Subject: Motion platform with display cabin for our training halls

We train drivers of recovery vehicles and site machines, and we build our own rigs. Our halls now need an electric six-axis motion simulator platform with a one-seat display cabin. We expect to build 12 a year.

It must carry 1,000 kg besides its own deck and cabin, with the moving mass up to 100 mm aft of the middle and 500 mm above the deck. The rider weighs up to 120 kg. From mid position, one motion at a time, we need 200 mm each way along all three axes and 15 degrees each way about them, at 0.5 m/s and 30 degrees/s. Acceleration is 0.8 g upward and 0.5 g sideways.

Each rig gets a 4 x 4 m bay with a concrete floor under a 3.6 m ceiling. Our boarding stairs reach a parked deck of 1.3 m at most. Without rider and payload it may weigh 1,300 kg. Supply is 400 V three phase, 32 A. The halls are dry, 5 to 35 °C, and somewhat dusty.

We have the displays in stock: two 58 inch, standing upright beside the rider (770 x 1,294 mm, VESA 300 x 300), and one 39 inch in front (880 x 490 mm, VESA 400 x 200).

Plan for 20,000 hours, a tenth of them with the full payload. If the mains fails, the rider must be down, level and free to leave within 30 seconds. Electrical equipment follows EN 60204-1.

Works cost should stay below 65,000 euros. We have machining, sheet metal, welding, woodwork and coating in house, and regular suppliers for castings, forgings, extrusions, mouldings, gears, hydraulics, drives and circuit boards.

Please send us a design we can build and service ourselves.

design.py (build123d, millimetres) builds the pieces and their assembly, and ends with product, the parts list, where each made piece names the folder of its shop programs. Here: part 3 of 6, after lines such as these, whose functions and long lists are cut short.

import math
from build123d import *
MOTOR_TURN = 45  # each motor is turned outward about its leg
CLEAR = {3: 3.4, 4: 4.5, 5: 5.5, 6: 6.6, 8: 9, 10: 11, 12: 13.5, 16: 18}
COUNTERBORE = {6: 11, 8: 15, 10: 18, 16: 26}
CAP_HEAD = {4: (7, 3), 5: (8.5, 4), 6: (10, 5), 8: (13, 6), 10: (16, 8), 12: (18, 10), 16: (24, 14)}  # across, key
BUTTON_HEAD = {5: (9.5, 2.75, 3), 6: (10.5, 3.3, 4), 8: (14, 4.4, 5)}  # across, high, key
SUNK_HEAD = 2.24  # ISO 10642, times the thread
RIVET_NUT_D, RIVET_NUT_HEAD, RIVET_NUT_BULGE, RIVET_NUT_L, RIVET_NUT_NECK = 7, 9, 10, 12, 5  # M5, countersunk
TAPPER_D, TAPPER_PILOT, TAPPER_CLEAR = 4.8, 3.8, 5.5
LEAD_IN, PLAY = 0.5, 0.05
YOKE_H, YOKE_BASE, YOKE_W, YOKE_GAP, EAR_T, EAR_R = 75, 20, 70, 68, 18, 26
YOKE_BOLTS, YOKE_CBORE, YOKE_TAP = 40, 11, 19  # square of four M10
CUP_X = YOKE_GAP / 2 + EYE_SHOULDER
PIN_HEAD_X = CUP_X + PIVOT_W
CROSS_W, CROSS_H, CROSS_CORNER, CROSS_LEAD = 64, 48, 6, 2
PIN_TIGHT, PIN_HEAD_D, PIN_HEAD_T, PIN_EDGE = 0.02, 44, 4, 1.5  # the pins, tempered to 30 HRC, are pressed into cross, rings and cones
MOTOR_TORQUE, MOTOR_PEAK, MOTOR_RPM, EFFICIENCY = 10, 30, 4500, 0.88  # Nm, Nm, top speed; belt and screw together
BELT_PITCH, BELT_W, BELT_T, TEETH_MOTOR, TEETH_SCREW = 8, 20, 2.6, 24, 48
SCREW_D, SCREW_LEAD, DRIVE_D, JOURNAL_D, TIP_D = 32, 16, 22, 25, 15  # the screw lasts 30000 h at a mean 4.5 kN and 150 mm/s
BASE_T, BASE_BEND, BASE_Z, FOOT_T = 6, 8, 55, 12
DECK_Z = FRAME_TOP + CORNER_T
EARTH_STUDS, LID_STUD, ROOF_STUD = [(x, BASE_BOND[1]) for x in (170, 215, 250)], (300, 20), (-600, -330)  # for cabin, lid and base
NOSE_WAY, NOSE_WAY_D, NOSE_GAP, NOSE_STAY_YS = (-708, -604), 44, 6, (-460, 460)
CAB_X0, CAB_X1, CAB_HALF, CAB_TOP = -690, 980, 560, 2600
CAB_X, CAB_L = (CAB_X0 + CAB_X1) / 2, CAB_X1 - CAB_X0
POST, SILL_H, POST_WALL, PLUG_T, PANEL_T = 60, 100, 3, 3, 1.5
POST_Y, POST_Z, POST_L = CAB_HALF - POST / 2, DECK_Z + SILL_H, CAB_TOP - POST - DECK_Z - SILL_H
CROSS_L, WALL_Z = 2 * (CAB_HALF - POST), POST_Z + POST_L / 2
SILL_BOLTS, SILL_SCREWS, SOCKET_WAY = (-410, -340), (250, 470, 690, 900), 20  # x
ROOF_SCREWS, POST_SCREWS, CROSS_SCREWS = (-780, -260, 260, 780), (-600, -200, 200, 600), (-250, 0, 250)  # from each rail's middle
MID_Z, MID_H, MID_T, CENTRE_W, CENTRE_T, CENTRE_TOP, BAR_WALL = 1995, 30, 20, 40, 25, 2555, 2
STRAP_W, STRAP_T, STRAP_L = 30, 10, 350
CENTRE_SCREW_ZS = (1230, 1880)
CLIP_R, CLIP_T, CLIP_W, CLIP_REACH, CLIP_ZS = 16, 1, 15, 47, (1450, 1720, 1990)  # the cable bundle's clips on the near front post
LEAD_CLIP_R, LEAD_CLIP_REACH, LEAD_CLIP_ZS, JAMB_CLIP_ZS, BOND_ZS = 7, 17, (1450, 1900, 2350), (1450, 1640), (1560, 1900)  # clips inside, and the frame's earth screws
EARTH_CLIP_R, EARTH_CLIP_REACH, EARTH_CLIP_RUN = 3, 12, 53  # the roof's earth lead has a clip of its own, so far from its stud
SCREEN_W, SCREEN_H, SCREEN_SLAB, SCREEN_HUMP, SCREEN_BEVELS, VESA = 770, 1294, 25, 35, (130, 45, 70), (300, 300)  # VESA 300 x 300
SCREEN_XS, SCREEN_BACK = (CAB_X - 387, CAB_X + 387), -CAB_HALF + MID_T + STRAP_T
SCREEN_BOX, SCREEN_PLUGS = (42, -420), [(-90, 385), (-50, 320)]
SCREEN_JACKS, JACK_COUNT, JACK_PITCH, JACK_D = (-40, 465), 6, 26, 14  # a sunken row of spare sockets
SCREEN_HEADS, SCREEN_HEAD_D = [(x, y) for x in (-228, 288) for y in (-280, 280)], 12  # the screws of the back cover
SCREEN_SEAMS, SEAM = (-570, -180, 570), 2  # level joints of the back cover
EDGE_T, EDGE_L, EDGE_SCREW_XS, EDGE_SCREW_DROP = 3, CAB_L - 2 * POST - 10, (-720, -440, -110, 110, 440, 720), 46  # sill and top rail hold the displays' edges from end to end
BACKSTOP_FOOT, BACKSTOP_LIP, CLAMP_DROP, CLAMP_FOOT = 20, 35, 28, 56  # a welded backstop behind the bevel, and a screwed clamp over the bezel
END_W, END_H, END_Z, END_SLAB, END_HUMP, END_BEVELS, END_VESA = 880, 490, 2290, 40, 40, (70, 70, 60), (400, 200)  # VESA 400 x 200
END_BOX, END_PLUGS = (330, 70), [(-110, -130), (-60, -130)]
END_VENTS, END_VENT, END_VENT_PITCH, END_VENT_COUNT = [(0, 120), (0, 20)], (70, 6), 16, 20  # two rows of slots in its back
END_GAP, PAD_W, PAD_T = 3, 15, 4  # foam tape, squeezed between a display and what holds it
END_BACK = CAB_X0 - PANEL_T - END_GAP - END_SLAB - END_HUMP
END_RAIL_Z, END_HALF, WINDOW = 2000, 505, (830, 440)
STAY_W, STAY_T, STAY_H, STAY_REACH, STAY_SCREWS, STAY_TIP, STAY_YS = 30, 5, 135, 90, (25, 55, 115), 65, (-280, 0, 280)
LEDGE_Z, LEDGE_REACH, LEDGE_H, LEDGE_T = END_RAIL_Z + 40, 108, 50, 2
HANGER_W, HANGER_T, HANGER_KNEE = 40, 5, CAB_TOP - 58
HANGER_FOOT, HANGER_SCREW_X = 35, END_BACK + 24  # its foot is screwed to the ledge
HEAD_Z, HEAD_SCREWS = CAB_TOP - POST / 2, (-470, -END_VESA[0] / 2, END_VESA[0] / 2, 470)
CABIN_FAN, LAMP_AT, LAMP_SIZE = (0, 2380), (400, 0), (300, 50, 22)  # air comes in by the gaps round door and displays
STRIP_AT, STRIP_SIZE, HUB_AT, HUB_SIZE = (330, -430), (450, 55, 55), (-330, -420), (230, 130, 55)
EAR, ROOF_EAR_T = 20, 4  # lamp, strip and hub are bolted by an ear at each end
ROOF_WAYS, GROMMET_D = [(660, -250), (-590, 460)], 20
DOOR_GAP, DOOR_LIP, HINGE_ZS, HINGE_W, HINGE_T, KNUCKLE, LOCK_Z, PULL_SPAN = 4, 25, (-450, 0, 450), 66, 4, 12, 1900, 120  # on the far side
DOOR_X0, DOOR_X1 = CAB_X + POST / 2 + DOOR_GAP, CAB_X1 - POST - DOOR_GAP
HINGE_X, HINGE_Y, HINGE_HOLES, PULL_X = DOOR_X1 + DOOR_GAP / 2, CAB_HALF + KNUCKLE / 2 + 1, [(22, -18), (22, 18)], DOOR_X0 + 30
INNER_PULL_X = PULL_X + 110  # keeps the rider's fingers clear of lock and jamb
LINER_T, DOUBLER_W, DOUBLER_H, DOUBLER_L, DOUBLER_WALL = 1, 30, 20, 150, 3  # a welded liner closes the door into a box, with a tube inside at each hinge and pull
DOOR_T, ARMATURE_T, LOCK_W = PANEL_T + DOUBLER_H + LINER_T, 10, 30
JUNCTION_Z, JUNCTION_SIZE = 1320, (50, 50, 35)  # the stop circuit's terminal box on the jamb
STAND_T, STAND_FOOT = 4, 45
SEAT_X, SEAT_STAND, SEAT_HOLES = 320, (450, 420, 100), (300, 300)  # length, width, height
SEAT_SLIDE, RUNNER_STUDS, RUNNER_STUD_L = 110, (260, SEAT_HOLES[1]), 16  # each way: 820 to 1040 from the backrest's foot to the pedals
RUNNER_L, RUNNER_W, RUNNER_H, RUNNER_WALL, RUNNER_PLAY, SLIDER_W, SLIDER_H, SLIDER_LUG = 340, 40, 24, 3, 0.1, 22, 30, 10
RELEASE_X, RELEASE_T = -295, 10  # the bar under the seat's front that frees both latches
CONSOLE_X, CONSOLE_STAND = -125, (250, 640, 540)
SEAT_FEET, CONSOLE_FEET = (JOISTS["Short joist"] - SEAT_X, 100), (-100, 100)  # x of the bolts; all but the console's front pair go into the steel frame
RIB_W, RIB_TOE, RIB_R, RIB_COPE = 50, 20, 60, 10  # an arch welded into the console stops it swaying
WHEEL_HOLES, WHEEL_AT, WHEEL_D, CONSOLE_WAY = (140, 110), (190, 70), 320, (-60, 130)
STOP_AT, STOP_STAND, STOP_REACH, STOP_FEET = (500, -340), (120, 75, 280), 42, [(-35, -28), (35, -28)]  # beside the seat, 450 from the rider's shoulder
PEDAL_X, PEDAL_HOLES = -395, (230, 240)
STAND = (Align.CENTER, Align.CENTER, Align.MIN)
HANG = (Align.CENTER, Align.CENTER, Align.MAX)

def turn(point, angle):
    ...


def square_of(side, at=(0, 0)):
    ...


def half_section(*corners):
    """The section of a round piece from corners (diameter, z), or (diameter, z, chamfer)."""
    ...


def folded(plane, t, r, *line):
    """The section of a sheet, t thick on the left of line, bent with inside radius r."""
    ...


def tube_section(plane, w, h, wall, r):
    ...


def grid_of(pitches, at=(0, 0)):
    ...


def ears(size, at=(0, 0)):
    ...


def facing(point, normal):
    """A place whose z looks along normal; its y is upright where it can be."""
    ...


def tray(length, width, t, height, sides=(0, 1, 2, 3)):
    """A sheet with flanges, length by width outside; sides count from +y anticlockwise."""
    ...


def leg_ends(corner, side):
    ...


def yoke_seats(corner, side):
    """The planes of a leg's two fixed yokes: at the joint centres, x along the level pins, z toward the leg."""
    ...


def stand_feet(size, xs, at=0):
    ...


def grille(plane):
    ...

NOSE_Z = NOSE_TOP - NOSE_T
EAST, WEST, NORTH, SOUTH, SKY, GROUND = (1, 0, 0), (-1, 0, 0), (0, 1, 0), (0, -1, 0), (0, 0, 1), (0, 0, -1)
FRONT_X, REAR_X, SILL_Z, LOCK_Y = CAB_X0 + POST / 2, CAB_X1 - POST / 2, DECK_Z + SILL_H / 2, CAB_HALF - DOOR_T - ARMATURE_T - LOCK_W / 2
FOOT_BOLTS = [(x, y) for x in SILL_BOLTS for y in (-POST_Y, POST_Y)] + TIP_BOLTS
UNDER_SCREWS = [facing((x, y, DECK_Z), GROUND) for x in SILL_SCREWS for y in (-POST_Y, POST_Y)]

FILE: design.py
TOP_SCREWS = [facing((CAB_X + x, y, CAB_TOP), SKY) for x in ROOF_SCREWS for y in (-POST_Y, POST_Y)]
REAR_SCREWS = [facing((CAB_X1, y, WALL_Z + z), EAST) for z in POST_SCREWS for y in (-POST_Y, POST_Y)]
SIDE_SCREWS = [facing((x, CAB_HALF, WALL_Z + z), NORTH) for z in POST_SCREWS for x in (FRONT_X, CAB_X)]
KICK_SCREWS = [facing((CAB_X0, y, SILL_Z), WEST) for y in CROSS_SCREWS]
BROW_SCREWS = [facing((CAB_X0, y, HEAD_Z), WEST) for y in HEAD_SCREWS]
LEDGE_STAY_SCREWS = [facing((CAB_X0, y, LEDGE_Z - z), WEST) for y in STAY_YS for z in STAY_SCREWS[:2]]
NOSE_STAY_SCREWS = [facing((CAB_X0, y, NOSE_Z - z), WEST) for y in NOSE_STAY_YS for z in STAY_SCREWS[1:]]
POST_HINGE_SCREWS, DOOR_HINGE_SCREWS = ([facing((HINGE_X + side * x, CAB_HALF, WALL_Z + z + dz), NORTH) for z in HINGE_ZS for x, dz in HINGE_HOLES] for side in (1, -1))
LOCK_SCREWS = [facing((CAB_X + POST / 2, LOCK_Y, LOCK_Z + z), EAST) for z in (-PULL_SPAN / 2, PULL_SPAN / 2)]
CLIP_SCREWS = [facing((FRONT_X, -CAB_HALF, z), SOUTH) for z in CLIP_ZS]
LEAD_CLIP_SCREWS = [facing((CAB_X0 + POST, POST_Y, z), EAST) for z in LEAD_CLIP_ZS] + [facing((CAB_X, CAB_HALF - POST, z), SOUTH) for z in JAMB_CLIP_ZS]
BOND_SCREWS = [facing((CAB_X0, -POST_Y, z), WEST) for z in BOND_ZS]
JUNCTION_PLACE = facing((CAB_X, CAB_HALF - POST, JUNCTION_Z), SOUTH) * Rot(0, 0, 90)
JUNCTION_SCREWS = [JUNCTION_PLACE * Pos(*p) for p in ears(JUNCTION_SIZE)]

CENTRE_SCREWS = [facing((CAB_X, -CAB_HALF - CENTRE_T, z), SOUTH) for z in CENTRE_SCREW_ZS]
EDGES = [Pos(CAB_X, POST - CAB_HALF, POST_Z), Pos(CAB_X, POST - CAB_HALF, POST_Z + POST_L) * Rot(0, 180, 0)]  # the inner edges of sill and top rail: y inward, z toward the displays
EDGE_HOLES = [facing((x, 0, -EDGE_SCREW_DROP), NORTH) for x in EDGE_SCREW_XS]
EDGE_SCREWS = [edge * hole for edge in EDGES for hole in EDGE_HOLES]
RIVET_NUTS = UNDER_SCREWS + TOP_SCREWS + REAR_SCREWS + SIDE_SCREWS + KICK_SCREWS + BROW_SCREWS + LEDGE_STAY_SCREWS + NOSE_STAY_SCREWS
RIVET_NUTS += POST_HINGE_SCREWS + LOCK_SCREWS + CLIP_SCREWS + LEAD_CLIP_SCREWS + BOND_SCREWS + JUNCTION_SCREWS + EDGE_SCREWS
FRAME_HOLES = [(place, RIVET_NUT_D) for place in RIVET_NUTS] + [(place, TAPPER_PILOT) for place in CENTRE_SCREWS]
FRAME_HOLES += [(facing((*p, DECK_Z), GROUND), CLEAR[10]) for p in FOOT_BOLTS] + [(facing((*p, POST_Z), SKY), SOCKET_WAY) for p in FOOT_BOLTS]
BARS = {  # middle, size in x, y and z, wall
    "Sill": ((CAB_X, -POST_Y, SILL_Z), (CAB_L - 2 * PLUG_T, POST, SILL_H), POST_WALL),
    "Far sill": ((CAB_X, POST_Y, SILL_Z), (CAB_L - 2 * PLUG_T, POST, SILL_H), POST_WALL),
    "Front sill": ((FRONT_X, 0, SILL_Z), (POST, CROSS_L, SILL_H), POST_WALL),
    "Rear sill": ((REAR_X, 0, SILL_Z), (POST, CROSS_L, SILL_H), POST_WALL),
    "Top rail": ((CAB_X, -POST_Y, HEAD_Z), (CAB_L - 2 * PLUG_T, POST, POST), POST_WALL),
    "Far top rail": ((CAB_X, POST_Y, HEAD_Z), (CAB_L - 2 * PLUG_T, POST, POST), POST_WALL),
    "Front head rail": ((FRONT_X, 0, HEAD_Z), (POST, CROSS_L, POST), POST_WALL),
    "Rear head rail": ((REAR_X, 0, HEAD_Z), (POST, CROSS_L, POST), POST_WALL),
    "End rail": ((FRONT_X, 0, END_RAIL_Z), (POST, CROSS_L, POST), POST_WALL),
    "Near front post": ((FRONT_X, -POST_Y, WALL_Z), (POST, POST, POST_L), POST_WALL),
    "Far front post": ((FRONT_X, POST_Y, WALL_Z), (POST, POST, POST_L), POST_WALL),
    "Near rear post": ((REAR_X, -POST_Y, WALL_Z), (POST, POST, POST_L), POST_WALL),
    "Hinge post": ((REAR_X, POST_Y, WALL_Z), (POST, POST, POST_L), POST_WALL),
    "Jamb": ((CAB_X, POST_Y, WALL_Z), (POST, POST, POST_L), POST_WALL),
    "Mid rail": ((CAB_X, MID_T / 2 - CAB_HALF, MID_Z), (CAB_L - 2 * POST, MID_T, MID_H), BAR_WALL),
    "Centre post": ((CAB_X, -CAB_HALF - CENTRE_T / 2, (DECK_Z + CENTRE_TOP) / 2), (CENTRE_W, CENTRE_T, CENTRE_TOP - DECK_Z), BAR_WALL),
}


def on_bar(place, middle, size):
    return all(abs(v) < s / 2 + 0.1 for v, s in zip(place.position - Vector(middle), size))


def bar_holes(name):
    middle, size, _ = BARS[name]
    return [(Pos(-Vector(middle)) * place, d) for place, d in FRAME_HOLES if on_bar(place, middle, size)]


def bar(name):
    _, size, wall = BARS[name]
    k = size.index(max(size))
    with BuildPart() as tube:
        extrude(tube_section((Plane.YZ, Plane.ZX, Plane.XY)[k], size[k - 2], size[k - 1], wall, 2 * wall), size[k] / 2, both=True)
        for place, d in bar_holes(name):
            with Locations(place):
                if d == RIVET_NUT_D:
                    CounterSinkHole(d / 2, RIVET_NUT_HEAD / 2, wall, 90)
                else:
                    Hole(d / 2, wall)
    return tube.part


def make_sill():
    return bar("Sill")


def make_far_sill():
    return bar("Far sill")


def make_front_sill():
    return bar("Front sill")


def make_rear_sill():
    return bar("Rear sill")


def make_top_rail():
    return bar("Top rail")


def make_far_top_rail():
    return bar("Far top rail")


def make_front_head_rail():
    return bar("Front head rail")


def make_rear_head_rail():
    return bar("Rear head rail")


def make_end_rail():
    return bar("End rail")


def make_near_front_post():
    return bar("Near front post")


def make_far_front_post():
    return bar("Far front post")


def make_near_rear_post():
    return bar("Near rear post")


def make_hinge_post():
    return bar("Hinge post")


def make_jamb():
    return bar("Jamb")


def make_mid_rail():
    return bar("Mid rail")


def make_centre_post():
    return bar("Centre post")


def make_tube_plug(w, h, wall):
    with BuildPart() as plug:
        with BuildSketch():
            RectangleRounded(w, h, 2 * wall)
        extrude(amount=PLUG_T)
        extrude(tube_section(Plane.XY, w - 2 * wall, h - 2 * wall, 2, wall), -14)
    return plug.part


def make_cable_clip(r, reach):
    with BuildPart() as clip:
        with BuildSketch(Plane.XZ):
            with Locations((CLIP_W / 2, 0)):
                Rectangle(reach + CLIP_W / 2 - 2, 2 * CLIP_T, align=(Align.MAX, Align.MIN))
            with Locations((-reach, r + CLIP_T)):
                Circle(r + CLIP_T)
                Circle(r, mode=Mode.SUBTRACT)
        extrude(amount=CLIP_W / 2, both=True)
        Hole(CLEAR[5] / 2)
    return clip.part


def make_strap():
    with BuildPart() as strap:
        with BuildSketch():
            RectangleRounded(STRAP_W, STRAP_L, 3)
            with GridLocations(1, VESA[1], 1, 2):
                Circle(CLEAR[8] / 2, mode=Mode.SUBTRACT)
        extrude(amount=STRAP_T)
    return strap.part


BEVEL_LEAN = math.degrees(math.atan2(SCREEN_HUMP, SCREEN_BEVELS[2]))
SLAB_Y, SLAB_Z = SCREEN_BACK + SCREEN_HUMP + CAB_HALF - POST, (POST_L - SCREEN_H) / 2  # where a display's bevel ends, from the sill's edge
BACKSTOP_KNEE = SLAB_Z + (SLAB_Y - EDGE_T - END_GAP / math.cos(math.radians(BEVEL_LEAN))) / math.tan(math.radians(BEVEL_LEAN))
CLAMP_Y = SLAB_Y + SCREEN_SLAB + END_GAP
BACKSTOP_TAPE = Pos(0, EDGE_T, BACKSTOP_KNEE) * Rot(BEVEL_LEAN, 0, 0) * facing((0, 0, BACKSTOP_LIP / 2), NORTH)
CLAMP_TAPE = facing((0, CLAMP_Y, SLAB_Z + PAD_W / 2), SOUTH)


def make_display_backstop():
    knee = Vector(EDGE_T, BACKSTOP_KNEE)
    with BuildPart() as backstop:
        extrude(folded(Plane.YZ, EDGE_T, EDGE_T, (EDGE_T, -BACKSTOP_FOOT), knee, knee + turn((0, BACKSTOP_LIP), BEVEL_LEAN)), EDGE_L / 2, both=True)
    return backstop.part


def make_display_clamp():
    with BuildPart() as clamp:
        extrude(folded(Plane.YZ, EDGE_T, EDGE_T, (EDGE_T, -CLAMP_FOOT), (EDGE_T, -CLAMP_DROP), (CLAMP_Y + EDGE_T, -CLAMP_DROP), (CLAMP_Y + EDGE_T, SLAB_Z + PAD_W)), EDGE_L / 2, both=True)
        with Locations(*EDGE_HOLES):
            Hole(CLEAR[5] / 2)
    return clamp.part


def make_edge_tape():
    with BuildPart() as tape:
        Box(EDGE_L, PAD_W, PAD_T, align=STAND)
    return tape.part


# ======== Walls, roof and door. A panel lies in its wall's place: z outward, y upward.
CREAM_Z0, BROW_Z1 = DECK_Z + 5, CAB_TOP - 5
PANELS = {  # place, width, height, screws
    "Cream panel": (facing((CAB_X0, 0, (CREAM_Z0 + END_RAIL_Z) / 2), WEST), 2 * END_HALF, END_RAIL_Z - CREAM_Z0 - 1, KICK_SCREWS + NOSE_STAY_SCREWS + LEDGE_STAY_SCREWS[1::2]),
    "Window panel": (facing((CAB_X0, 0, (BROW_Z1 + END_RAIL_Z) / 2), WEST), 2 * CAB_HALF - 10, BROW_Z1 - END_RAIL_Z - 1, BROW_SCREWS + LEDGE_STAY_SCREWS[::2]),
    "Rear panel": (facing((CAB_X1, 0, (CREAM_Z0 + BROW_Z1) / 2), EAST), 2 * CAB_HALF - 10, BROW_Z1 - CREAM_Z0, REAR_SCREWS),
    "Side panel": (facing(((FRONT_X + CAB_X) / 2, CAB_HALF, (CREAM_Z0 + BROW_Z1) / 2), NORTH), CAB_X - FRONT_X + POST - 10, BROW_Z1 - CREAM_Z0, SIDE_SCREWS),
    "Roof": (facing((CAB_X, 0, CAB_TOP), SKY), CAB_L, 2 * CAB_HALF - 6, TOP_SCREWS),
}


def on_panel(name, point):
    return tuple((PANELS[name][0].inverse() * Pos(point)).position)[:2]


def panel(name):
    _, width, height, screws = PANELS[name]
    with BuildPart() as sheet:
        with BuildSketch():
            RectangleRounded(width, height, 4)
            with Locations(*[on_panel(name, screw.position) for screw in screws]):
                Circle(CLEAR[5] / 2, mode=Mode.SUBTRACT)
        extrude(amount=PANEL_T)
    return sheet.part


def make_cream_panel():
    return panel("Cream panel")


def make_side_panel():
    return panel("Side panel")


def make_window_panel():
    with BuildPart() as sheet:
        add(panel("Window panel"))
        with BuildSketch():
            with Locations(on_panel("Window panel", (CAB_X0, 0, END_Z))):
                RectangleRounded(*WINDOW, 6)
        extrude(amount=PANEL_T, mode=Mode.SUBTRACT)
    return sheet.part


def make_rear_panel():
    with BuildPart() as sheet:
        add(panel("Rear panel"))
        extrude(grille(Plane.XY.shift_origin((*on_panel("Rear panel", (CAB_X1, *CABIN_FAN)), 0))), PANEL_T, mode=Mode.SUBTRACT)
    return sheet.part


LAMP_EARS, GEAR_EARS = ears(LAMP_SIZE, LAMP_AT), ears(STRIP_SIZE, STRIP_AT) + ears(HUB_SIZE, HUB_AT)
ROOF_CLIP = (ROOF_STUD[0] + EARTH_CLIP_REACH, ROOF_STUD[1] - EARTH_CLIP_RUN)


def make_roof():
    with BuildPart() as sheet:
        add(panel("Roof"))
        for points, d in ((ROOF_WAYS, GROMMET_D), ([ROOF_STUD], 6), (LAMP_EARS + GEAR_EARS + [ROOF_CLIP], CLEAR[5])):
            with Locations(*[on_panel("Roof", (*p, CAB_TOP)) for p in points]):
                Hole(d / 2)
    return sheet.part


DOOR_W, DOOR_H = DOOR_X1 - DOOR_X0, POST_L - 2 * DOOR_GAP
DOOR_PLACE = facing(((DOOR_X0 + DOOR_X1) / 2, CAB_HALF - PANEL_T, WALL_Z), NORTH)
PULL_SCREWS = [facing((PULL_X, CAB_HALF, LOCK_Z + z), SOUTH) for z in (-PULL_SPAN / 2, PULL_SPAN / 2)]
INNER_PULL_SCREWS = [facing((INNER_PULL_X, CAB_HALF, LOCK_Z + z), NORTH) for z in (-PULL_SPAN / 2, PULL_SPAN / 2)]


def door_holes():
    with BuildSketch() as holes:
        for screws, d in ((DOOR_HINGE_SCREWS, CLEAR[5]), (PULL_SCREWS + INNER_PULL_SCREWS, CLEAR[6])):
            with Locations(*[tuple((DOOR_PLACE.inverse() * screw).position)[:2] for screw in screws]):
                Circle(d / 2)
    return holes.sketch


def make_door():
    with BuildPart() as door:
        add(tray(DOOR_W, DOOR_H, PANEL_T, -DOOR_LIP))
        extrude(door_holes(), PANEL_T, mode=Mode.SUBTRACT)
    return door.part


def make_door_liner():
    with BuildPart() as liner:
        with BuildSketch():
            RectangleRounded(DOOR_W - 2 * PANEL_T, DOOR_H - 2 * PANEL_T, 4)
        extrude(amount=LINER_T)
        extrude(door_holes(), LINER_T, mode=Mode.SUBTRACT)
    return liner.part


DOUBLER_HOLES = [(y, CLEAR[5]) for _, y in HINGE_HOLES] + [(side * PULL_SPAN / 2, CLEAR[6]) for side in (-1, 1)]


def make_door_doubler():
    with BuildPart() as doubler:
        extrude(tube_section(Plane.XZ, DOUBLER_W, DOUBLER_H, DOUBLER_WALL, 2 * DOUBLER_WALL), DOUBLER_L / 2, both=True)
        for y, d in DOUBLER_HOLES:
            with Locations((0, y)):
                Hole(d / 2)
    return doubler.part


def make_hinge_leaf(side):
    """The pin's axis is z; the leaves lie on the wall, toward -y. The fixed leaf (side 1) carries the pin."""
    lift = HINGE_Y - CAB_HALF
    with BuildPart() as leaf:
        with Locations((0, -lift, 0)):
            Box(HINGE_W / 2, HINGE_T, 60, align=(Align.MIN if side > 0 else Align.MAX, Align.MIN, Align.CENTER))
        Cylinder(KNUCKLE / 2 + 0.5, 60, mode=Mode.SUBTRACT)
        for z, length in ((-22.5, 15), (22.5, 15)) if side > 0 else ((0, 29.6),):
            with Locations((0, 0, z)):
                Cylinder(KNUCKLE / 2, length)
                with Locations((0, -lift, 0)):
                    Box(KNUCKLE / 2 + 2, HINGE_T, length, align=(Align.MIN if side > 0 else Align.MAX, Align.MIN, Align.CENTER))
        Cylinder(3 if side > 0 else 3.05, 60, mode=Mode.ADD if side > 0 else Mode.SUBTRACT)
        with Locations(*[Pos(side * x, -lift, z) * Rot(90, 0, 0) for x, z in HINGE_HOLES]):
            Hole(CLEAR[5] / 2)
    return leaf.part


def make_door_lock():
    with BuildPart() as lock:
        Box(LOCK_W, PULL_SPAN + 30, 3, align=STAND)
        Box(LOCK_W, PULL_SPAN - 30, 50, align=STAND)
        with GridLocations(1, PULL_SPAN, 1, 2):
            Hole(CLEAR[5] / 2)
    return lock.part


def make_armature():
    with BuildPart() as armature:
        Box(LOCK_W, PULL_SPAN + 24, ARMATURE_T, align=STAND)
        with GridLocations(1, PULL_SPAN, 1, 2):
            Hole(CLEAR[6] / 2)
    return armature.part


def make_door_pull():
    with BuildPart() as pull:
        extrude(folded(Plane.YZ, 14, 8, (PULL_SPAN / 2 + 7, 0), (PULL_SPAN / 2 + 7, 48), (-PULL_SPAN / 2 - 7, 48), (-PULL_SPAN / 2 - 7, 0)), 9, both=True)
        with Locations(*[Pos(0, y) * Rot(180, 0, 0) for y in (-PULL_SPAN / 2, PULL_SPAN / 2)]):
            Hole(3, 14)
    return pull.part


# ======== Displays. The back is at z = 0, and the screen looks toward -z.
def make_display(w, h, slab, hump, bevels, vesa, d, plugs):
    left, right, ends = bevels
    with BuildPart() as display:
        with BuildSketch(Plane.XY.offset(-hump)):
            Rectangle(w, h)
        with BuildSketch():
            with Locations(((left - right) / 2, 0)):
                Rectangle(w - left - right, h - 2 * ends)
        loft(ruled=True)
        with Locations((0, 0, -hump)):
            Box(w, h, slab, align=HANG)
        with Locations((0, 0, -hump - slab)):
            Box(w - 30, h - 30, 2, align=STAND, mode=Mode.SUBTRACT)
        with Locations(*grid_of(vesa)):
            Hole(d / 2, 16)
        with Locations(*plugs):
            Box(24, 34, 10, align=HANG, mode=Mode.SUBTRACT)
    return display.part


def make_side_display():
    with BuildPart() as display:
        add(make_display(SCREEN_W, SCREEN_H, SCREEN_SLAB, SCREEN_HUMP, SCREEN_BEVELS, VESA, 8, [*SCREEN_PLUGS, SCREEN_BOX]))
        with BuildSketch():
            with Locations(SCREEN_JACKS):
                RectangleRounded(JACK_COUNT * JACK_PITCH, JACK_PITCH, 4)
                with GridLocations(JACK_PITCH, 1, JACK_COUNT, 1):
                    Circle(JACK_D / 2, mode=Mode.SUBTRACT)
                    Circle(JACK_D / 4)
            with Locations(*SCREEN_HEADS):
                Circle(SCREEN_HEAD_D / 2 + 2)
                Circle(SCREEN_HEAD_D / 2, mode=Mode.SUBTRACT)
                RegularPolygon(SCREEN_HEAD_D / 5, 6)
        extrude(amount=-4, mode=Mode.SUBTRACT)
        half, (left, right, _) = SCREEN_W / 2, SCREEN_BEVELS
        with BuildSketch(*[Plane.XZ.offset(-y) for y in SCREEN_SEAMS]):
            Polygon((-half, -SCREEN_HUMP - SEAM), (left - half, -SEAM), (half - right, -SEAM), (half, -SCREEN_HUMP - SEAM), (half, SEAM), (-half, SEAM), align=None)
        extrude(amount=SEAM / 2, both=True, mode=Mode.SUBTRACT)
    return display.part


def make_end_display():
    with BuildPart() as display:
        add(make_display(END_W, END_H, END_SLAB, END_HUMP, END_BEVELS, END_VESA, 6, [*END_PLUGS, END_BOX]))
        with BuildSketch():
            with Locations(*END_VENTS):
                with GridLocations(END_VENT_PITCH, 1, END_VENT_COUNT, 1):
                    SlotOverall(*END_VENT, rotation=90)
        extrude(amount=-4, mode=Mode.SUBTRACT)
    return display.part


def make_display_pad():
    with BuildPart() as pad:
        with BuildSketch():
            Rectangle(END_W, END_H)
            Rectangle(END_W - 2 * PAD_W, END_H - 2 * PAD_W, mode=Mode.SUBTRACT)
        extrude(amount=-PAD_T)
    return pad.part


def make_pod(size, r=4):
    with BuildPart() as pod:
        Box(*size, align=STAND)
        fillet(pod.edges().filter_by(Axis.Z), r)
        chamfer(pod.faces().sort_by(Axis.Z)[-1].edges(), r / 3)
    return pod.part


def make_eared_pod(size, r):
    with BuildPart() as pod:
        add(make_pod(size, r))
        Box(size[0] + 2 * EAR, EAR, ROOF_EAR_T, align=STAND)
        with Locations(*ears(size)):
            Hole(CLEAR[5] / 2)
    return pod.part


def make_display_plug():
    with BuildPart() as plug:
        Box(24, 34, 10, align=HANG)
        add(make_pod((32, 46, 16)))
    return plug.part


def make_receiver():
    with BuildPart() as receiver:
        Box(24, 34, 10, align=HANG)
        add(make_pod((64, 90, 18)))
    return receiver.part


def make_socket_strip():
    with BuildPart() as strip:
        add(make_eared_pod(STRIP_SIZE, 8))
        with Locations((0, 0, STRIP_SIZE[2])):
            with GridLocations(80, 1, 5, 1):
                Cylinder(19, 28, align=STAND)  # the plugs in it
    return strip.part


LEDGE_PLACE = Pos(CAB_X0 - PANEL_T - LEDGE_REACH / 2, 0, LEDGE_Z)


def make_ledge():
    with BuildPart() as ledge:
        add(tray(LEDGE_REACH, 2 * CAB_HALF, LEDGE_T, LEDGE_H, (0, 1, 2)))
        with Locations(*[(LEDGE_REACH / 2 - STAY_TIP, y, LEDGE_T) for y in STAY_YS], *[(HANGER_SCREW_X - LEDGE_PLACE.position.X, y, LEDGE_T) for y in HEAD_SCREWS[1:3]]):
            Hole(CLEAR[5] / 2, LEDGE_T)
    return ledge.part


def make_hanger():
    wall, low, foot = CAB_X0 - PANEL_T, END_Z - END_VESA[1] / 2, LEDGE_Z + LEDGE_T + HANGER_T
    with BuildPart() as hanger:
        extrude(folded(Plane.XZ, HANGER_T, HANGER_T, (END_BACK + HANGER_FOOT, foot), (END_BACK, foot), (END_BACK, HANGER_KNEE), (wall, HANGER_KNEE), (wall, BROW_Z1)), HANGER_W / 2, both=True)
        with Locations(*[facing((END_BACK, 0, z), EAST) for z in (low, low + END_VESA[1])]):
            Hole(CLEAR[6] / 2, HANGER_T)
        with Locations(facing((wall, 0, HEAD_Z), EAST)):
            Hole(CLEAR[5] / 2, HANGER_T)
        with Locations((HANGER_SCREW_X, 0, foot)):
            Hole(2.5, HANGER_T)
    return hanger.part


# ======== Seat and controls
def stand(size, feet, holes):
    length, width, height = size
    edge = width / 2 + STAND_FOOT
    with BuildPart() as hat:
        extrude(folded(Plane.YZ, STAND_T, STAND_T, (-edge, 0), (STAND_T - width / 2, 0), (STAND_T - width / 2, height - STAND_T), (width / 2 - STAND_T, height - STAND_T), (width / 2 - STAND_T, 0), (edge, 0)), length / 2, both=True)
        with Locations(*[(*p, STAND_T) for p in stand_feet(size, feet)]):
            Hole(CLEAR[8] / 2, STAND_T)
        for points, d in holes:
            with Locations(*[(*p, height) for p in points]):
                Hole(d / 2, STAND_T)
    return hat.part


def make_seat_stand():
    return stand(SEAT_STAND, SEAT_FEET, [(grid_of(RUNNER_STUDS), CLEAR[8])])


def make_console():
    return stand(CONSOLE_STAND, CONSOLE_FEET, [(grid_of(WHEEL_HOLES), CLEAR[8]), ([CONSOLE_WAY], GROMMET_D)])


def make_console_rib():
    half, low, top = CONSOLE_STAND[1] / 2 - STAND_T, 2 * STAND_T, CONSOLE_STAND[2] - STAND_T
    side = [(half - RIB_W, top - RIB_W), (half - RIB_TOE, low), (half, low), (half, top - RIB_COPE), (half - RIB_COPE, top)]
    with BuildPart() as rib:
        with BuildSketch() as arch_:
            Polygon(*side, *[(-x, y) for x, y in side[::-1]], align=None)
            fillet(arch_.vertices().group_by(Axis.Y)[1], RIB_R)
        extrude(amount=STAND_T)
    return rib.part


def make_stop_bracket():
    length, reach, height = STOP_STAND
    with BuildPart() as bracket:
        extrude(folded(Plane.YZ, STAND_T, STAND_T, (-STAND_FOOT, 0), (0, 0), (0, height - STAND_T), (reach, height - STAND_T)), length / 2, both=True)
        with Locations(*[(*p, STAND_T) for p in STOP_FEET]):
            Hole(CLEAR[8] / 2, STAND_T)
        with Locations((0, STOP_REACH, height)):
            Hole(11.25, STAND_T)  # IEC 60947-5-1, 22 mm
    return bracket.part


def make_seat_runner():
    """A lower rail with two studs; the ends of its slot stop the slider."""
    with BuildPart() as runner:
        extrude(tube_section(Plane.YZ.shift_origin((0, 0, RUNNER_H / 2)), RUNNER_W, RUNNER_H, RUNNER_WALL, RUNNER_WALL + 1), RUNNER_L / 2, both=True)
        with Locations((0, 0, RUNNER_H)):
            Box(RUNNER_L, SLIDER_W + 1, RUNNER_WALL, align=HANG, mode=Mode.SUBTRACT)
        Box(2 * SEAT_SLIDE + SLIDER_LUG, SLIDER_LUG + 1, RUNNER_WALL, align=STAND, mode=Mode.SUBTRACT)
        with GridLocations(SEAT_HOLES[0], 1, 2, 1):
            Hole(COUNTERBORE[8] / 2)
        with GridLocations(RUNNER_STUDS[0], 1, 2, 1):
            Cylinder(4, RUNNER_STUD_L, align=HANG)
    return runner.part


def make_seat_slider():
    """Both upper rails with their release bar. Balls and latches are not drawn"""
    inset, half = 2 * (RUNNER_WALL + RUNNER_PLAY), (SEAT_HOLES[1] + RELEASE_T) / 2
    with BuildPart() as slider:
        with BuildSketch(Plane.YZ):
            with Locations(*[(side * SEAT_HOLES[1] / 2, RUNNER_H / 2) for side in (-1, 1)]):
                RectangleRounded(RUNNER_W - inset, RUNNER_H - inset, 1)
                Rectangle(SLIDER_W, SLIDER_H - RUNNER_H / 2, align=(Align.CENTER, Align.MIN))
        extrude(amount=RUNNER_L / 2, both=True)
        with Locations(*[(0, side * SEAT_HOLES[1] / 2, LEAD_IN) for side in (-1, 1)]):
            Box(SLIDER_LUG, SLIDER_LUG, RUNNER_WALL, align=STAND)
        bow = [(-RUNNER_L / 2, half), (RELEASE_X, half), (RELEASE_X, -half), (-RUNNER_L / 2, -half)]
        extrude(folded(Plane.XY.offset(RUNNER_H / 2), RELEASE_T, RELEASE_T, *bow), RELEASE_T / 2, both=True)
        with Locations(*[Pos(*p) * Rot(180, 0, 0) for p in grid_of(SEAT_HOLES)]):
            CounterBoreHole(CLEAR[8] / 2, COUNTERBORE[8] / 2, SLIDER_H - STAND_T, SLIDER_H)
    return slider.part


def make_seat():
    """Its lap belt is not drawn"""
    shell = [(-250, 0), (250, 0), (400, 620), (410, 860), (330, 860), (305, 620), (180, 90), (-250, 120)]
    bolster = [(-230, 0), (250, 0), (400, 620), (250, 620), (90, 200), (-230, 170)]
    with BuildPart() as seat_:
        with BuildSketch(Plane.XZ) as side:
            Polygon(*shell, align=None)
            fillet(side.vertices(), 30)
        extrude(amount=185, both=True)
        with BuildSketch(Plane.XZ.offset(185), Plane.XZ.offset(-245)) as wing:
            Polygon(*bolster, align=None)
            fillet(wing.vertices(), 40)
        extrude(amount=60)
        with Locations(*[Pos(*p) * Rot(180, 0, 0) for p in grid_of(SEAT_HOLES)]):
            Hole(4, 18)
    return seat_.part


WHEEL_PLACE = facing((WHEEL_AT[0], 0, WHEEL_AT[1]), EAST)


def make_wheel_base():
    with BuildPart() as base:
        add(make_pod((200, 150, 2 * WHEEL_AT[1]), 15))
        with Locations(*[Pos(*p) * Rot(180, 0, 0) for p in grid_of(WHEEL_HOLES)]):
            Hole(4, 18)
        with Locations(facing((100, 0, WHEEL_AT[1]), EAST)):
            Hole(20.1, 60)
            with Locations((0, 0, -40)):
                Cylinder(26, 10.2, mode=Mode.SUBTRACT)
    return base.part


def make_wheel():
    root = 100 - WHEEL_AT[0]
    with BuildPart() as wheel:
        Torus(WHEEL_D / 2 - 15, 15)
        revolve(half_section((0, root - 59.9), (40, root - 59.9), (40, root - 45), (51.8, root - 45), (51.8, root - 35), (40, root - 35), (40, -25), (80, -12), (80, 10, 4), (0, 10)), Axis.Z)
        with Locations(*[Rot(0, 0, a) for a in (0, 180, 270)]):
            Box(WHEEL_D / 2 - 15, 34, 6, align=(Align.MIN, Align.CENTER, Align.CENTER))
    return wheel.part


def make_stop_button():
    with BuildPart() as button:
        revolve(half_section((0, -15), (22, -15), (22, 0), (30, 0), (30, 10), (20, 10), (20, 20), (40, 20, 1), (40, 32, 5), (0, 32)), Axis.Z)
    return button.part


def make_pedals():
    """One piece, though the pedals swing"""
    with BuildPart() as pedals:
        add(make_pod((PEDAL_HOLES[0] + 40, PEDAL_HOLES[1] + 40, STAND_T), 3))
        add(make_pod((170, 260, 50), 10))
        with Locations(*[Pos(20, y, 30) * Rot(0, -30, 0) for y in (-70, 70)]):
            Box(12, 24, 110, align=STAND)
            with Locations((8, 0, 70)):
                Box(8, 70, 110, align=STAND)
        with Locations(*grid_of(PEDAL_HOLES)):
            Hole(CLEAR[8] / 2)
    return pedals.part


def make_floor_plug(d):
    with BuildPart() as plug:
        revolve(half_section((0, 0), (22, 0), (d, 35), (d, 2.5 * d, 2), (0, 2.5 * d)), Axis.Z)
    return plug.part


# ======== Standard parts
def make_cap_screw(d, length):
    across, key = CAP_HEAD[d]
    with BuildPart() as screw:
        revolve(half_section((0, -length), (d, -length, 0.6), (d, 0), (across, 0), (across, d, d / 12), (0, d)), Axis.Z)
        with BuildSketch(Plane.XY.offset(d)):
            RegularPolygon(key / 2, 6, major_radius=False)
        extrude(amount=-0.55 * d, mode=Mode.SUBTRACT)
    return screw.part


def make_button_screw(d, length):
    across, high, key = BUTTON_HEAD[d]
    with BuildPart() as screw:
        revolve(half_section((0, -length), (d, -length, 0.6), (d, 0), (across, 0), (across, 0.15 * high), (0.85 * across, 0.55 * high), (1.3 * key, high), (0, high)), Axis.Z)
        with BuildSketch(Plane.XY.offset(high)):
            RegularPolygon(key / 2, 6, major_radius=False)
        extrude(amount=-0.6 * high, mode=Mode.SUBTRACT)
    return screw.part


def make_countersunk_screw(d, length):
    with BuildPart() as screw:
        revolve(half_section((0, -length), (d, -length, 0.5), (d, -0.62 * d), (SUNK_HEAD * d, 0), (0, 0)), Axis.Z)
        with BuildSketch():
            RegularPolygon(0.3 * d, 6, major_radius=False)
        extrude(amount=-0.4 * d, mode=Mode.SUBTRACT)
    return screw.part


def make_pan_screw(d, length, point=0.0):
    with BuildPart() as screw:
        revolve(half_section((0, -length), (1 if point else d - 0.8, -length), (d, (point or 0.4) - length), (d, 0), (1.88 * d, 0), (1.88 * d, 0.8 * d, 0.3 * d), (0, 0.8 * d)), Axis.Z)
        with Locations((0, 0, 0.8 * d)):
            with PolarLocations(0, 2, angular_range=180):
                Box(d, d / 5, d / 3, align=HANG, mode=Mode.SUBTRACT)
    return screw.part


def make_rivet_nut():
    """As set, with its bulge behind the tube's wall."""
    sink, neck, end = (RIVET_NUT_D - RIVET_NUT_HEAD) / 2, -RIVET_NUT_NECK, -RIVET_NUT_L
    with BuildPart() as nut:
        revolve(half_section((CLEAR[5], 0), (RIVET_NUT_HEAD, 0), (RIVET_NUT_D, sink), (RIVET_NUT_D, -POST_WALL), (RIVET_NUT_BULGE, -POST_WALL), (RIVET_NUT_BULGE, neck),
                             (RIVET_NUT_D, neck), (RIVET_NUT_D, end, LEAD_IN), (5, end), (5, neck), (CLEAR[5], neck)), Axis.Z)
    return nut.part


def make_dowel(d, length):
    with BuildPart() as dowel:
        revolve(half_section((0, 0), (d, 0, d / 10), (d, length, d / 10), (0, length)), Axis.Z)
    return dowel.part


def make_anchor():
    with BuildPart() as anchor:
        with BuildSketch(Plane.XY.offset(3)):
            RegularPolygon(12, 6, major_radius=False)
        extrude(amount=13)
        Cylinder(15, 3, align=STAND)
        with Locations((0, 0, -FOOT_T)):
            Cylinder(8, FOOT_T + 22, align=STAND)  # drawn down to the floor
    return anchor.part


# ======== Where each copy lies, what joins it, and the order of assembly
places, bodies, joins, joints, loops, couples, stops, drives, cables = {}, {"base": [], "deck": []}, [], [], [], [], [], [], []
FLIP = Rot(180, 0, 0)
THRUST = EFFICIENCY * TEETH_SCREW / TEETH_MOTOR * math.tau * 1000 / SCREW_LEAD  # N at the rod for each Nm of the motor
RATED, PEAK, SPEED = round(MOTOR_TORQUE * THRUST, -2), round(MOTOR_PEAK * THRUST, -2), MOTOR_RPM / 60 * TEETH_MOTOR / TEETH_SCREW * SCREW_LEAD


def put(piece, body, *where):
    """Adds copies of a piece to a body, and gives their names."""
    had = places.setdefault(piece, [])
    names = [f"{piece}-{len(had) + k + 1}" for k in range(len(where))]
    had += where
    bodies.setdefault(body, []).extend(names)
    return names


def join(how, copies, other):
    joins.extend([copy, other[0], how] for copy in copies)


def spot(frame, *point):
    return [round(v, 3) for v in (frame * Pos(*point)).position]


def way(frame, *vector):
    return [round(v, 6) for v in (frame * Pos(*vector)).position - frame.position]


def place_of(copy):
    piece, _, number = copy.rpartition("-")
    return places[piece][int(number) - 1]


def step(copies, frame=Location(), vector=(0, 0, 1), travel=100):
    return {"put": copies, "from": way(frame, *vector), "travel": travel}


def driven_in(copies, travel=40):
    """Steps for screws, pins and plugs: each comes along its own axis."""
    sets = {}
    for copy in copies:
        sets.setdefault(tuple(round(v, 4) + 0 for v in way(place_of(copy), 0, 0, 1)), []).append(copy)
    return [step(same, place_of(same[0]), travel=travel) for same in sets.values()]


def hinge(name, on, moves, frame, vector, **more):
    joints.append({"name": name, "type": "hinge", "on": on, "moves": moves, "at": spot(frame, 0, 0, 0), "axis": way(frame, *vector), **more})


def bolted_yoke(body, frame):
    screws = put("Yoke screw", body, *[frame * Pos(*p, YOKE_BASE - YOKE_H - YOKE_CBORE) for p in square_of(YOKE_BOLTS)])
    return [step(put("Yoke", body, frame), frame, travel=30), *driven_in(screws, 120)]


def eyes(frame, angle, x):
    """Two places on an axis of a cardan, x from its middle and looking outward; the first lies toward angle."""
    return [frame * Rot(0, 0, angle + a) * Pos(x, 0, 0) * Rot(0, 90, 0) for a in (0, 180)]

def pivot_bearings(body, cross, frame, angle, pins):
    """Fit rings and bearings in both eyes of the body's yoke. A threaded rod through the cross draws the cups in, and the cones follow in the same step"""
    yoke = [copy for copy in bodies[body] if copy.startswith("Yoke-") and (place_of(copy).position - frame.position).length < 1]
    rings = put("Fit ring", cross, *eyes(frame, angle, CROSS_W / 2))
    cups, cones = put("Pivot bearing cup", body, *eyes(frame, angle, CUP_X)), put("Pivot bearing cone", cross, *eyes(frame, angle, CUP_X))
    join("press", cups, yoke)
    for ring, cone, pin in zip(rings, cones, pins):
        join("press", [ring, cone], [pin])
    return driven_in(rings, 30) + [step([cup, cone], place_of(cup), travel=30) for cup, cone in zip(cups, cones)]


def through_pin(body, cross, frame):
    """Pins a cross into the leg's own yoke, on the bench; the head lies uppermost."""
    head, tail = eyes(frame, 90, PIN_HEAD_X)
    pin = put("Through pin", cross, head)
    join("press", pin, bodies[cross])
    locking = put("Pin washer", cross, tail) + put("Pin nut", cross, tail * Pos(0, 0, PIN_HEAD_T))
    return pivot_bearings(body, cross, frame, 90, pin + pin) + driven_in(pin, 140) + one_by_one(locking, 30)


def trunnions(body, cross, frame, side):
    """Pins a cross into the yoke on base or deck; the tie bolt comes from outside the corner."""
    pins = put("Trunnion", cross, *eyes(frame, 90 + 90 * side, PIN_HEAD_X))
    join("press", pins, bodies[cross])
    head, tail = lifted(map(place_of, pins), PIN_HEAD_T)
    tying = driven_in(put("Tie bolt", cross, head), 140) + driven_in(put("Nut M10", cross, tail), 20)
    return pivot_bearings(body, cross, frame, 90 + 90 * side, pins) + driven_in(pins, 50) + tying


def leg_frame(corner, side):
    low, high = leg_ends(corner, side)
    return Plane(low, yoke_seats(corner, side)[0].x_dir, high - low).location


def motor_frame(corner, side):
    return leg_frame(corner, side) * Rot(0, 0, 90 + side * MOTOR_TURN)
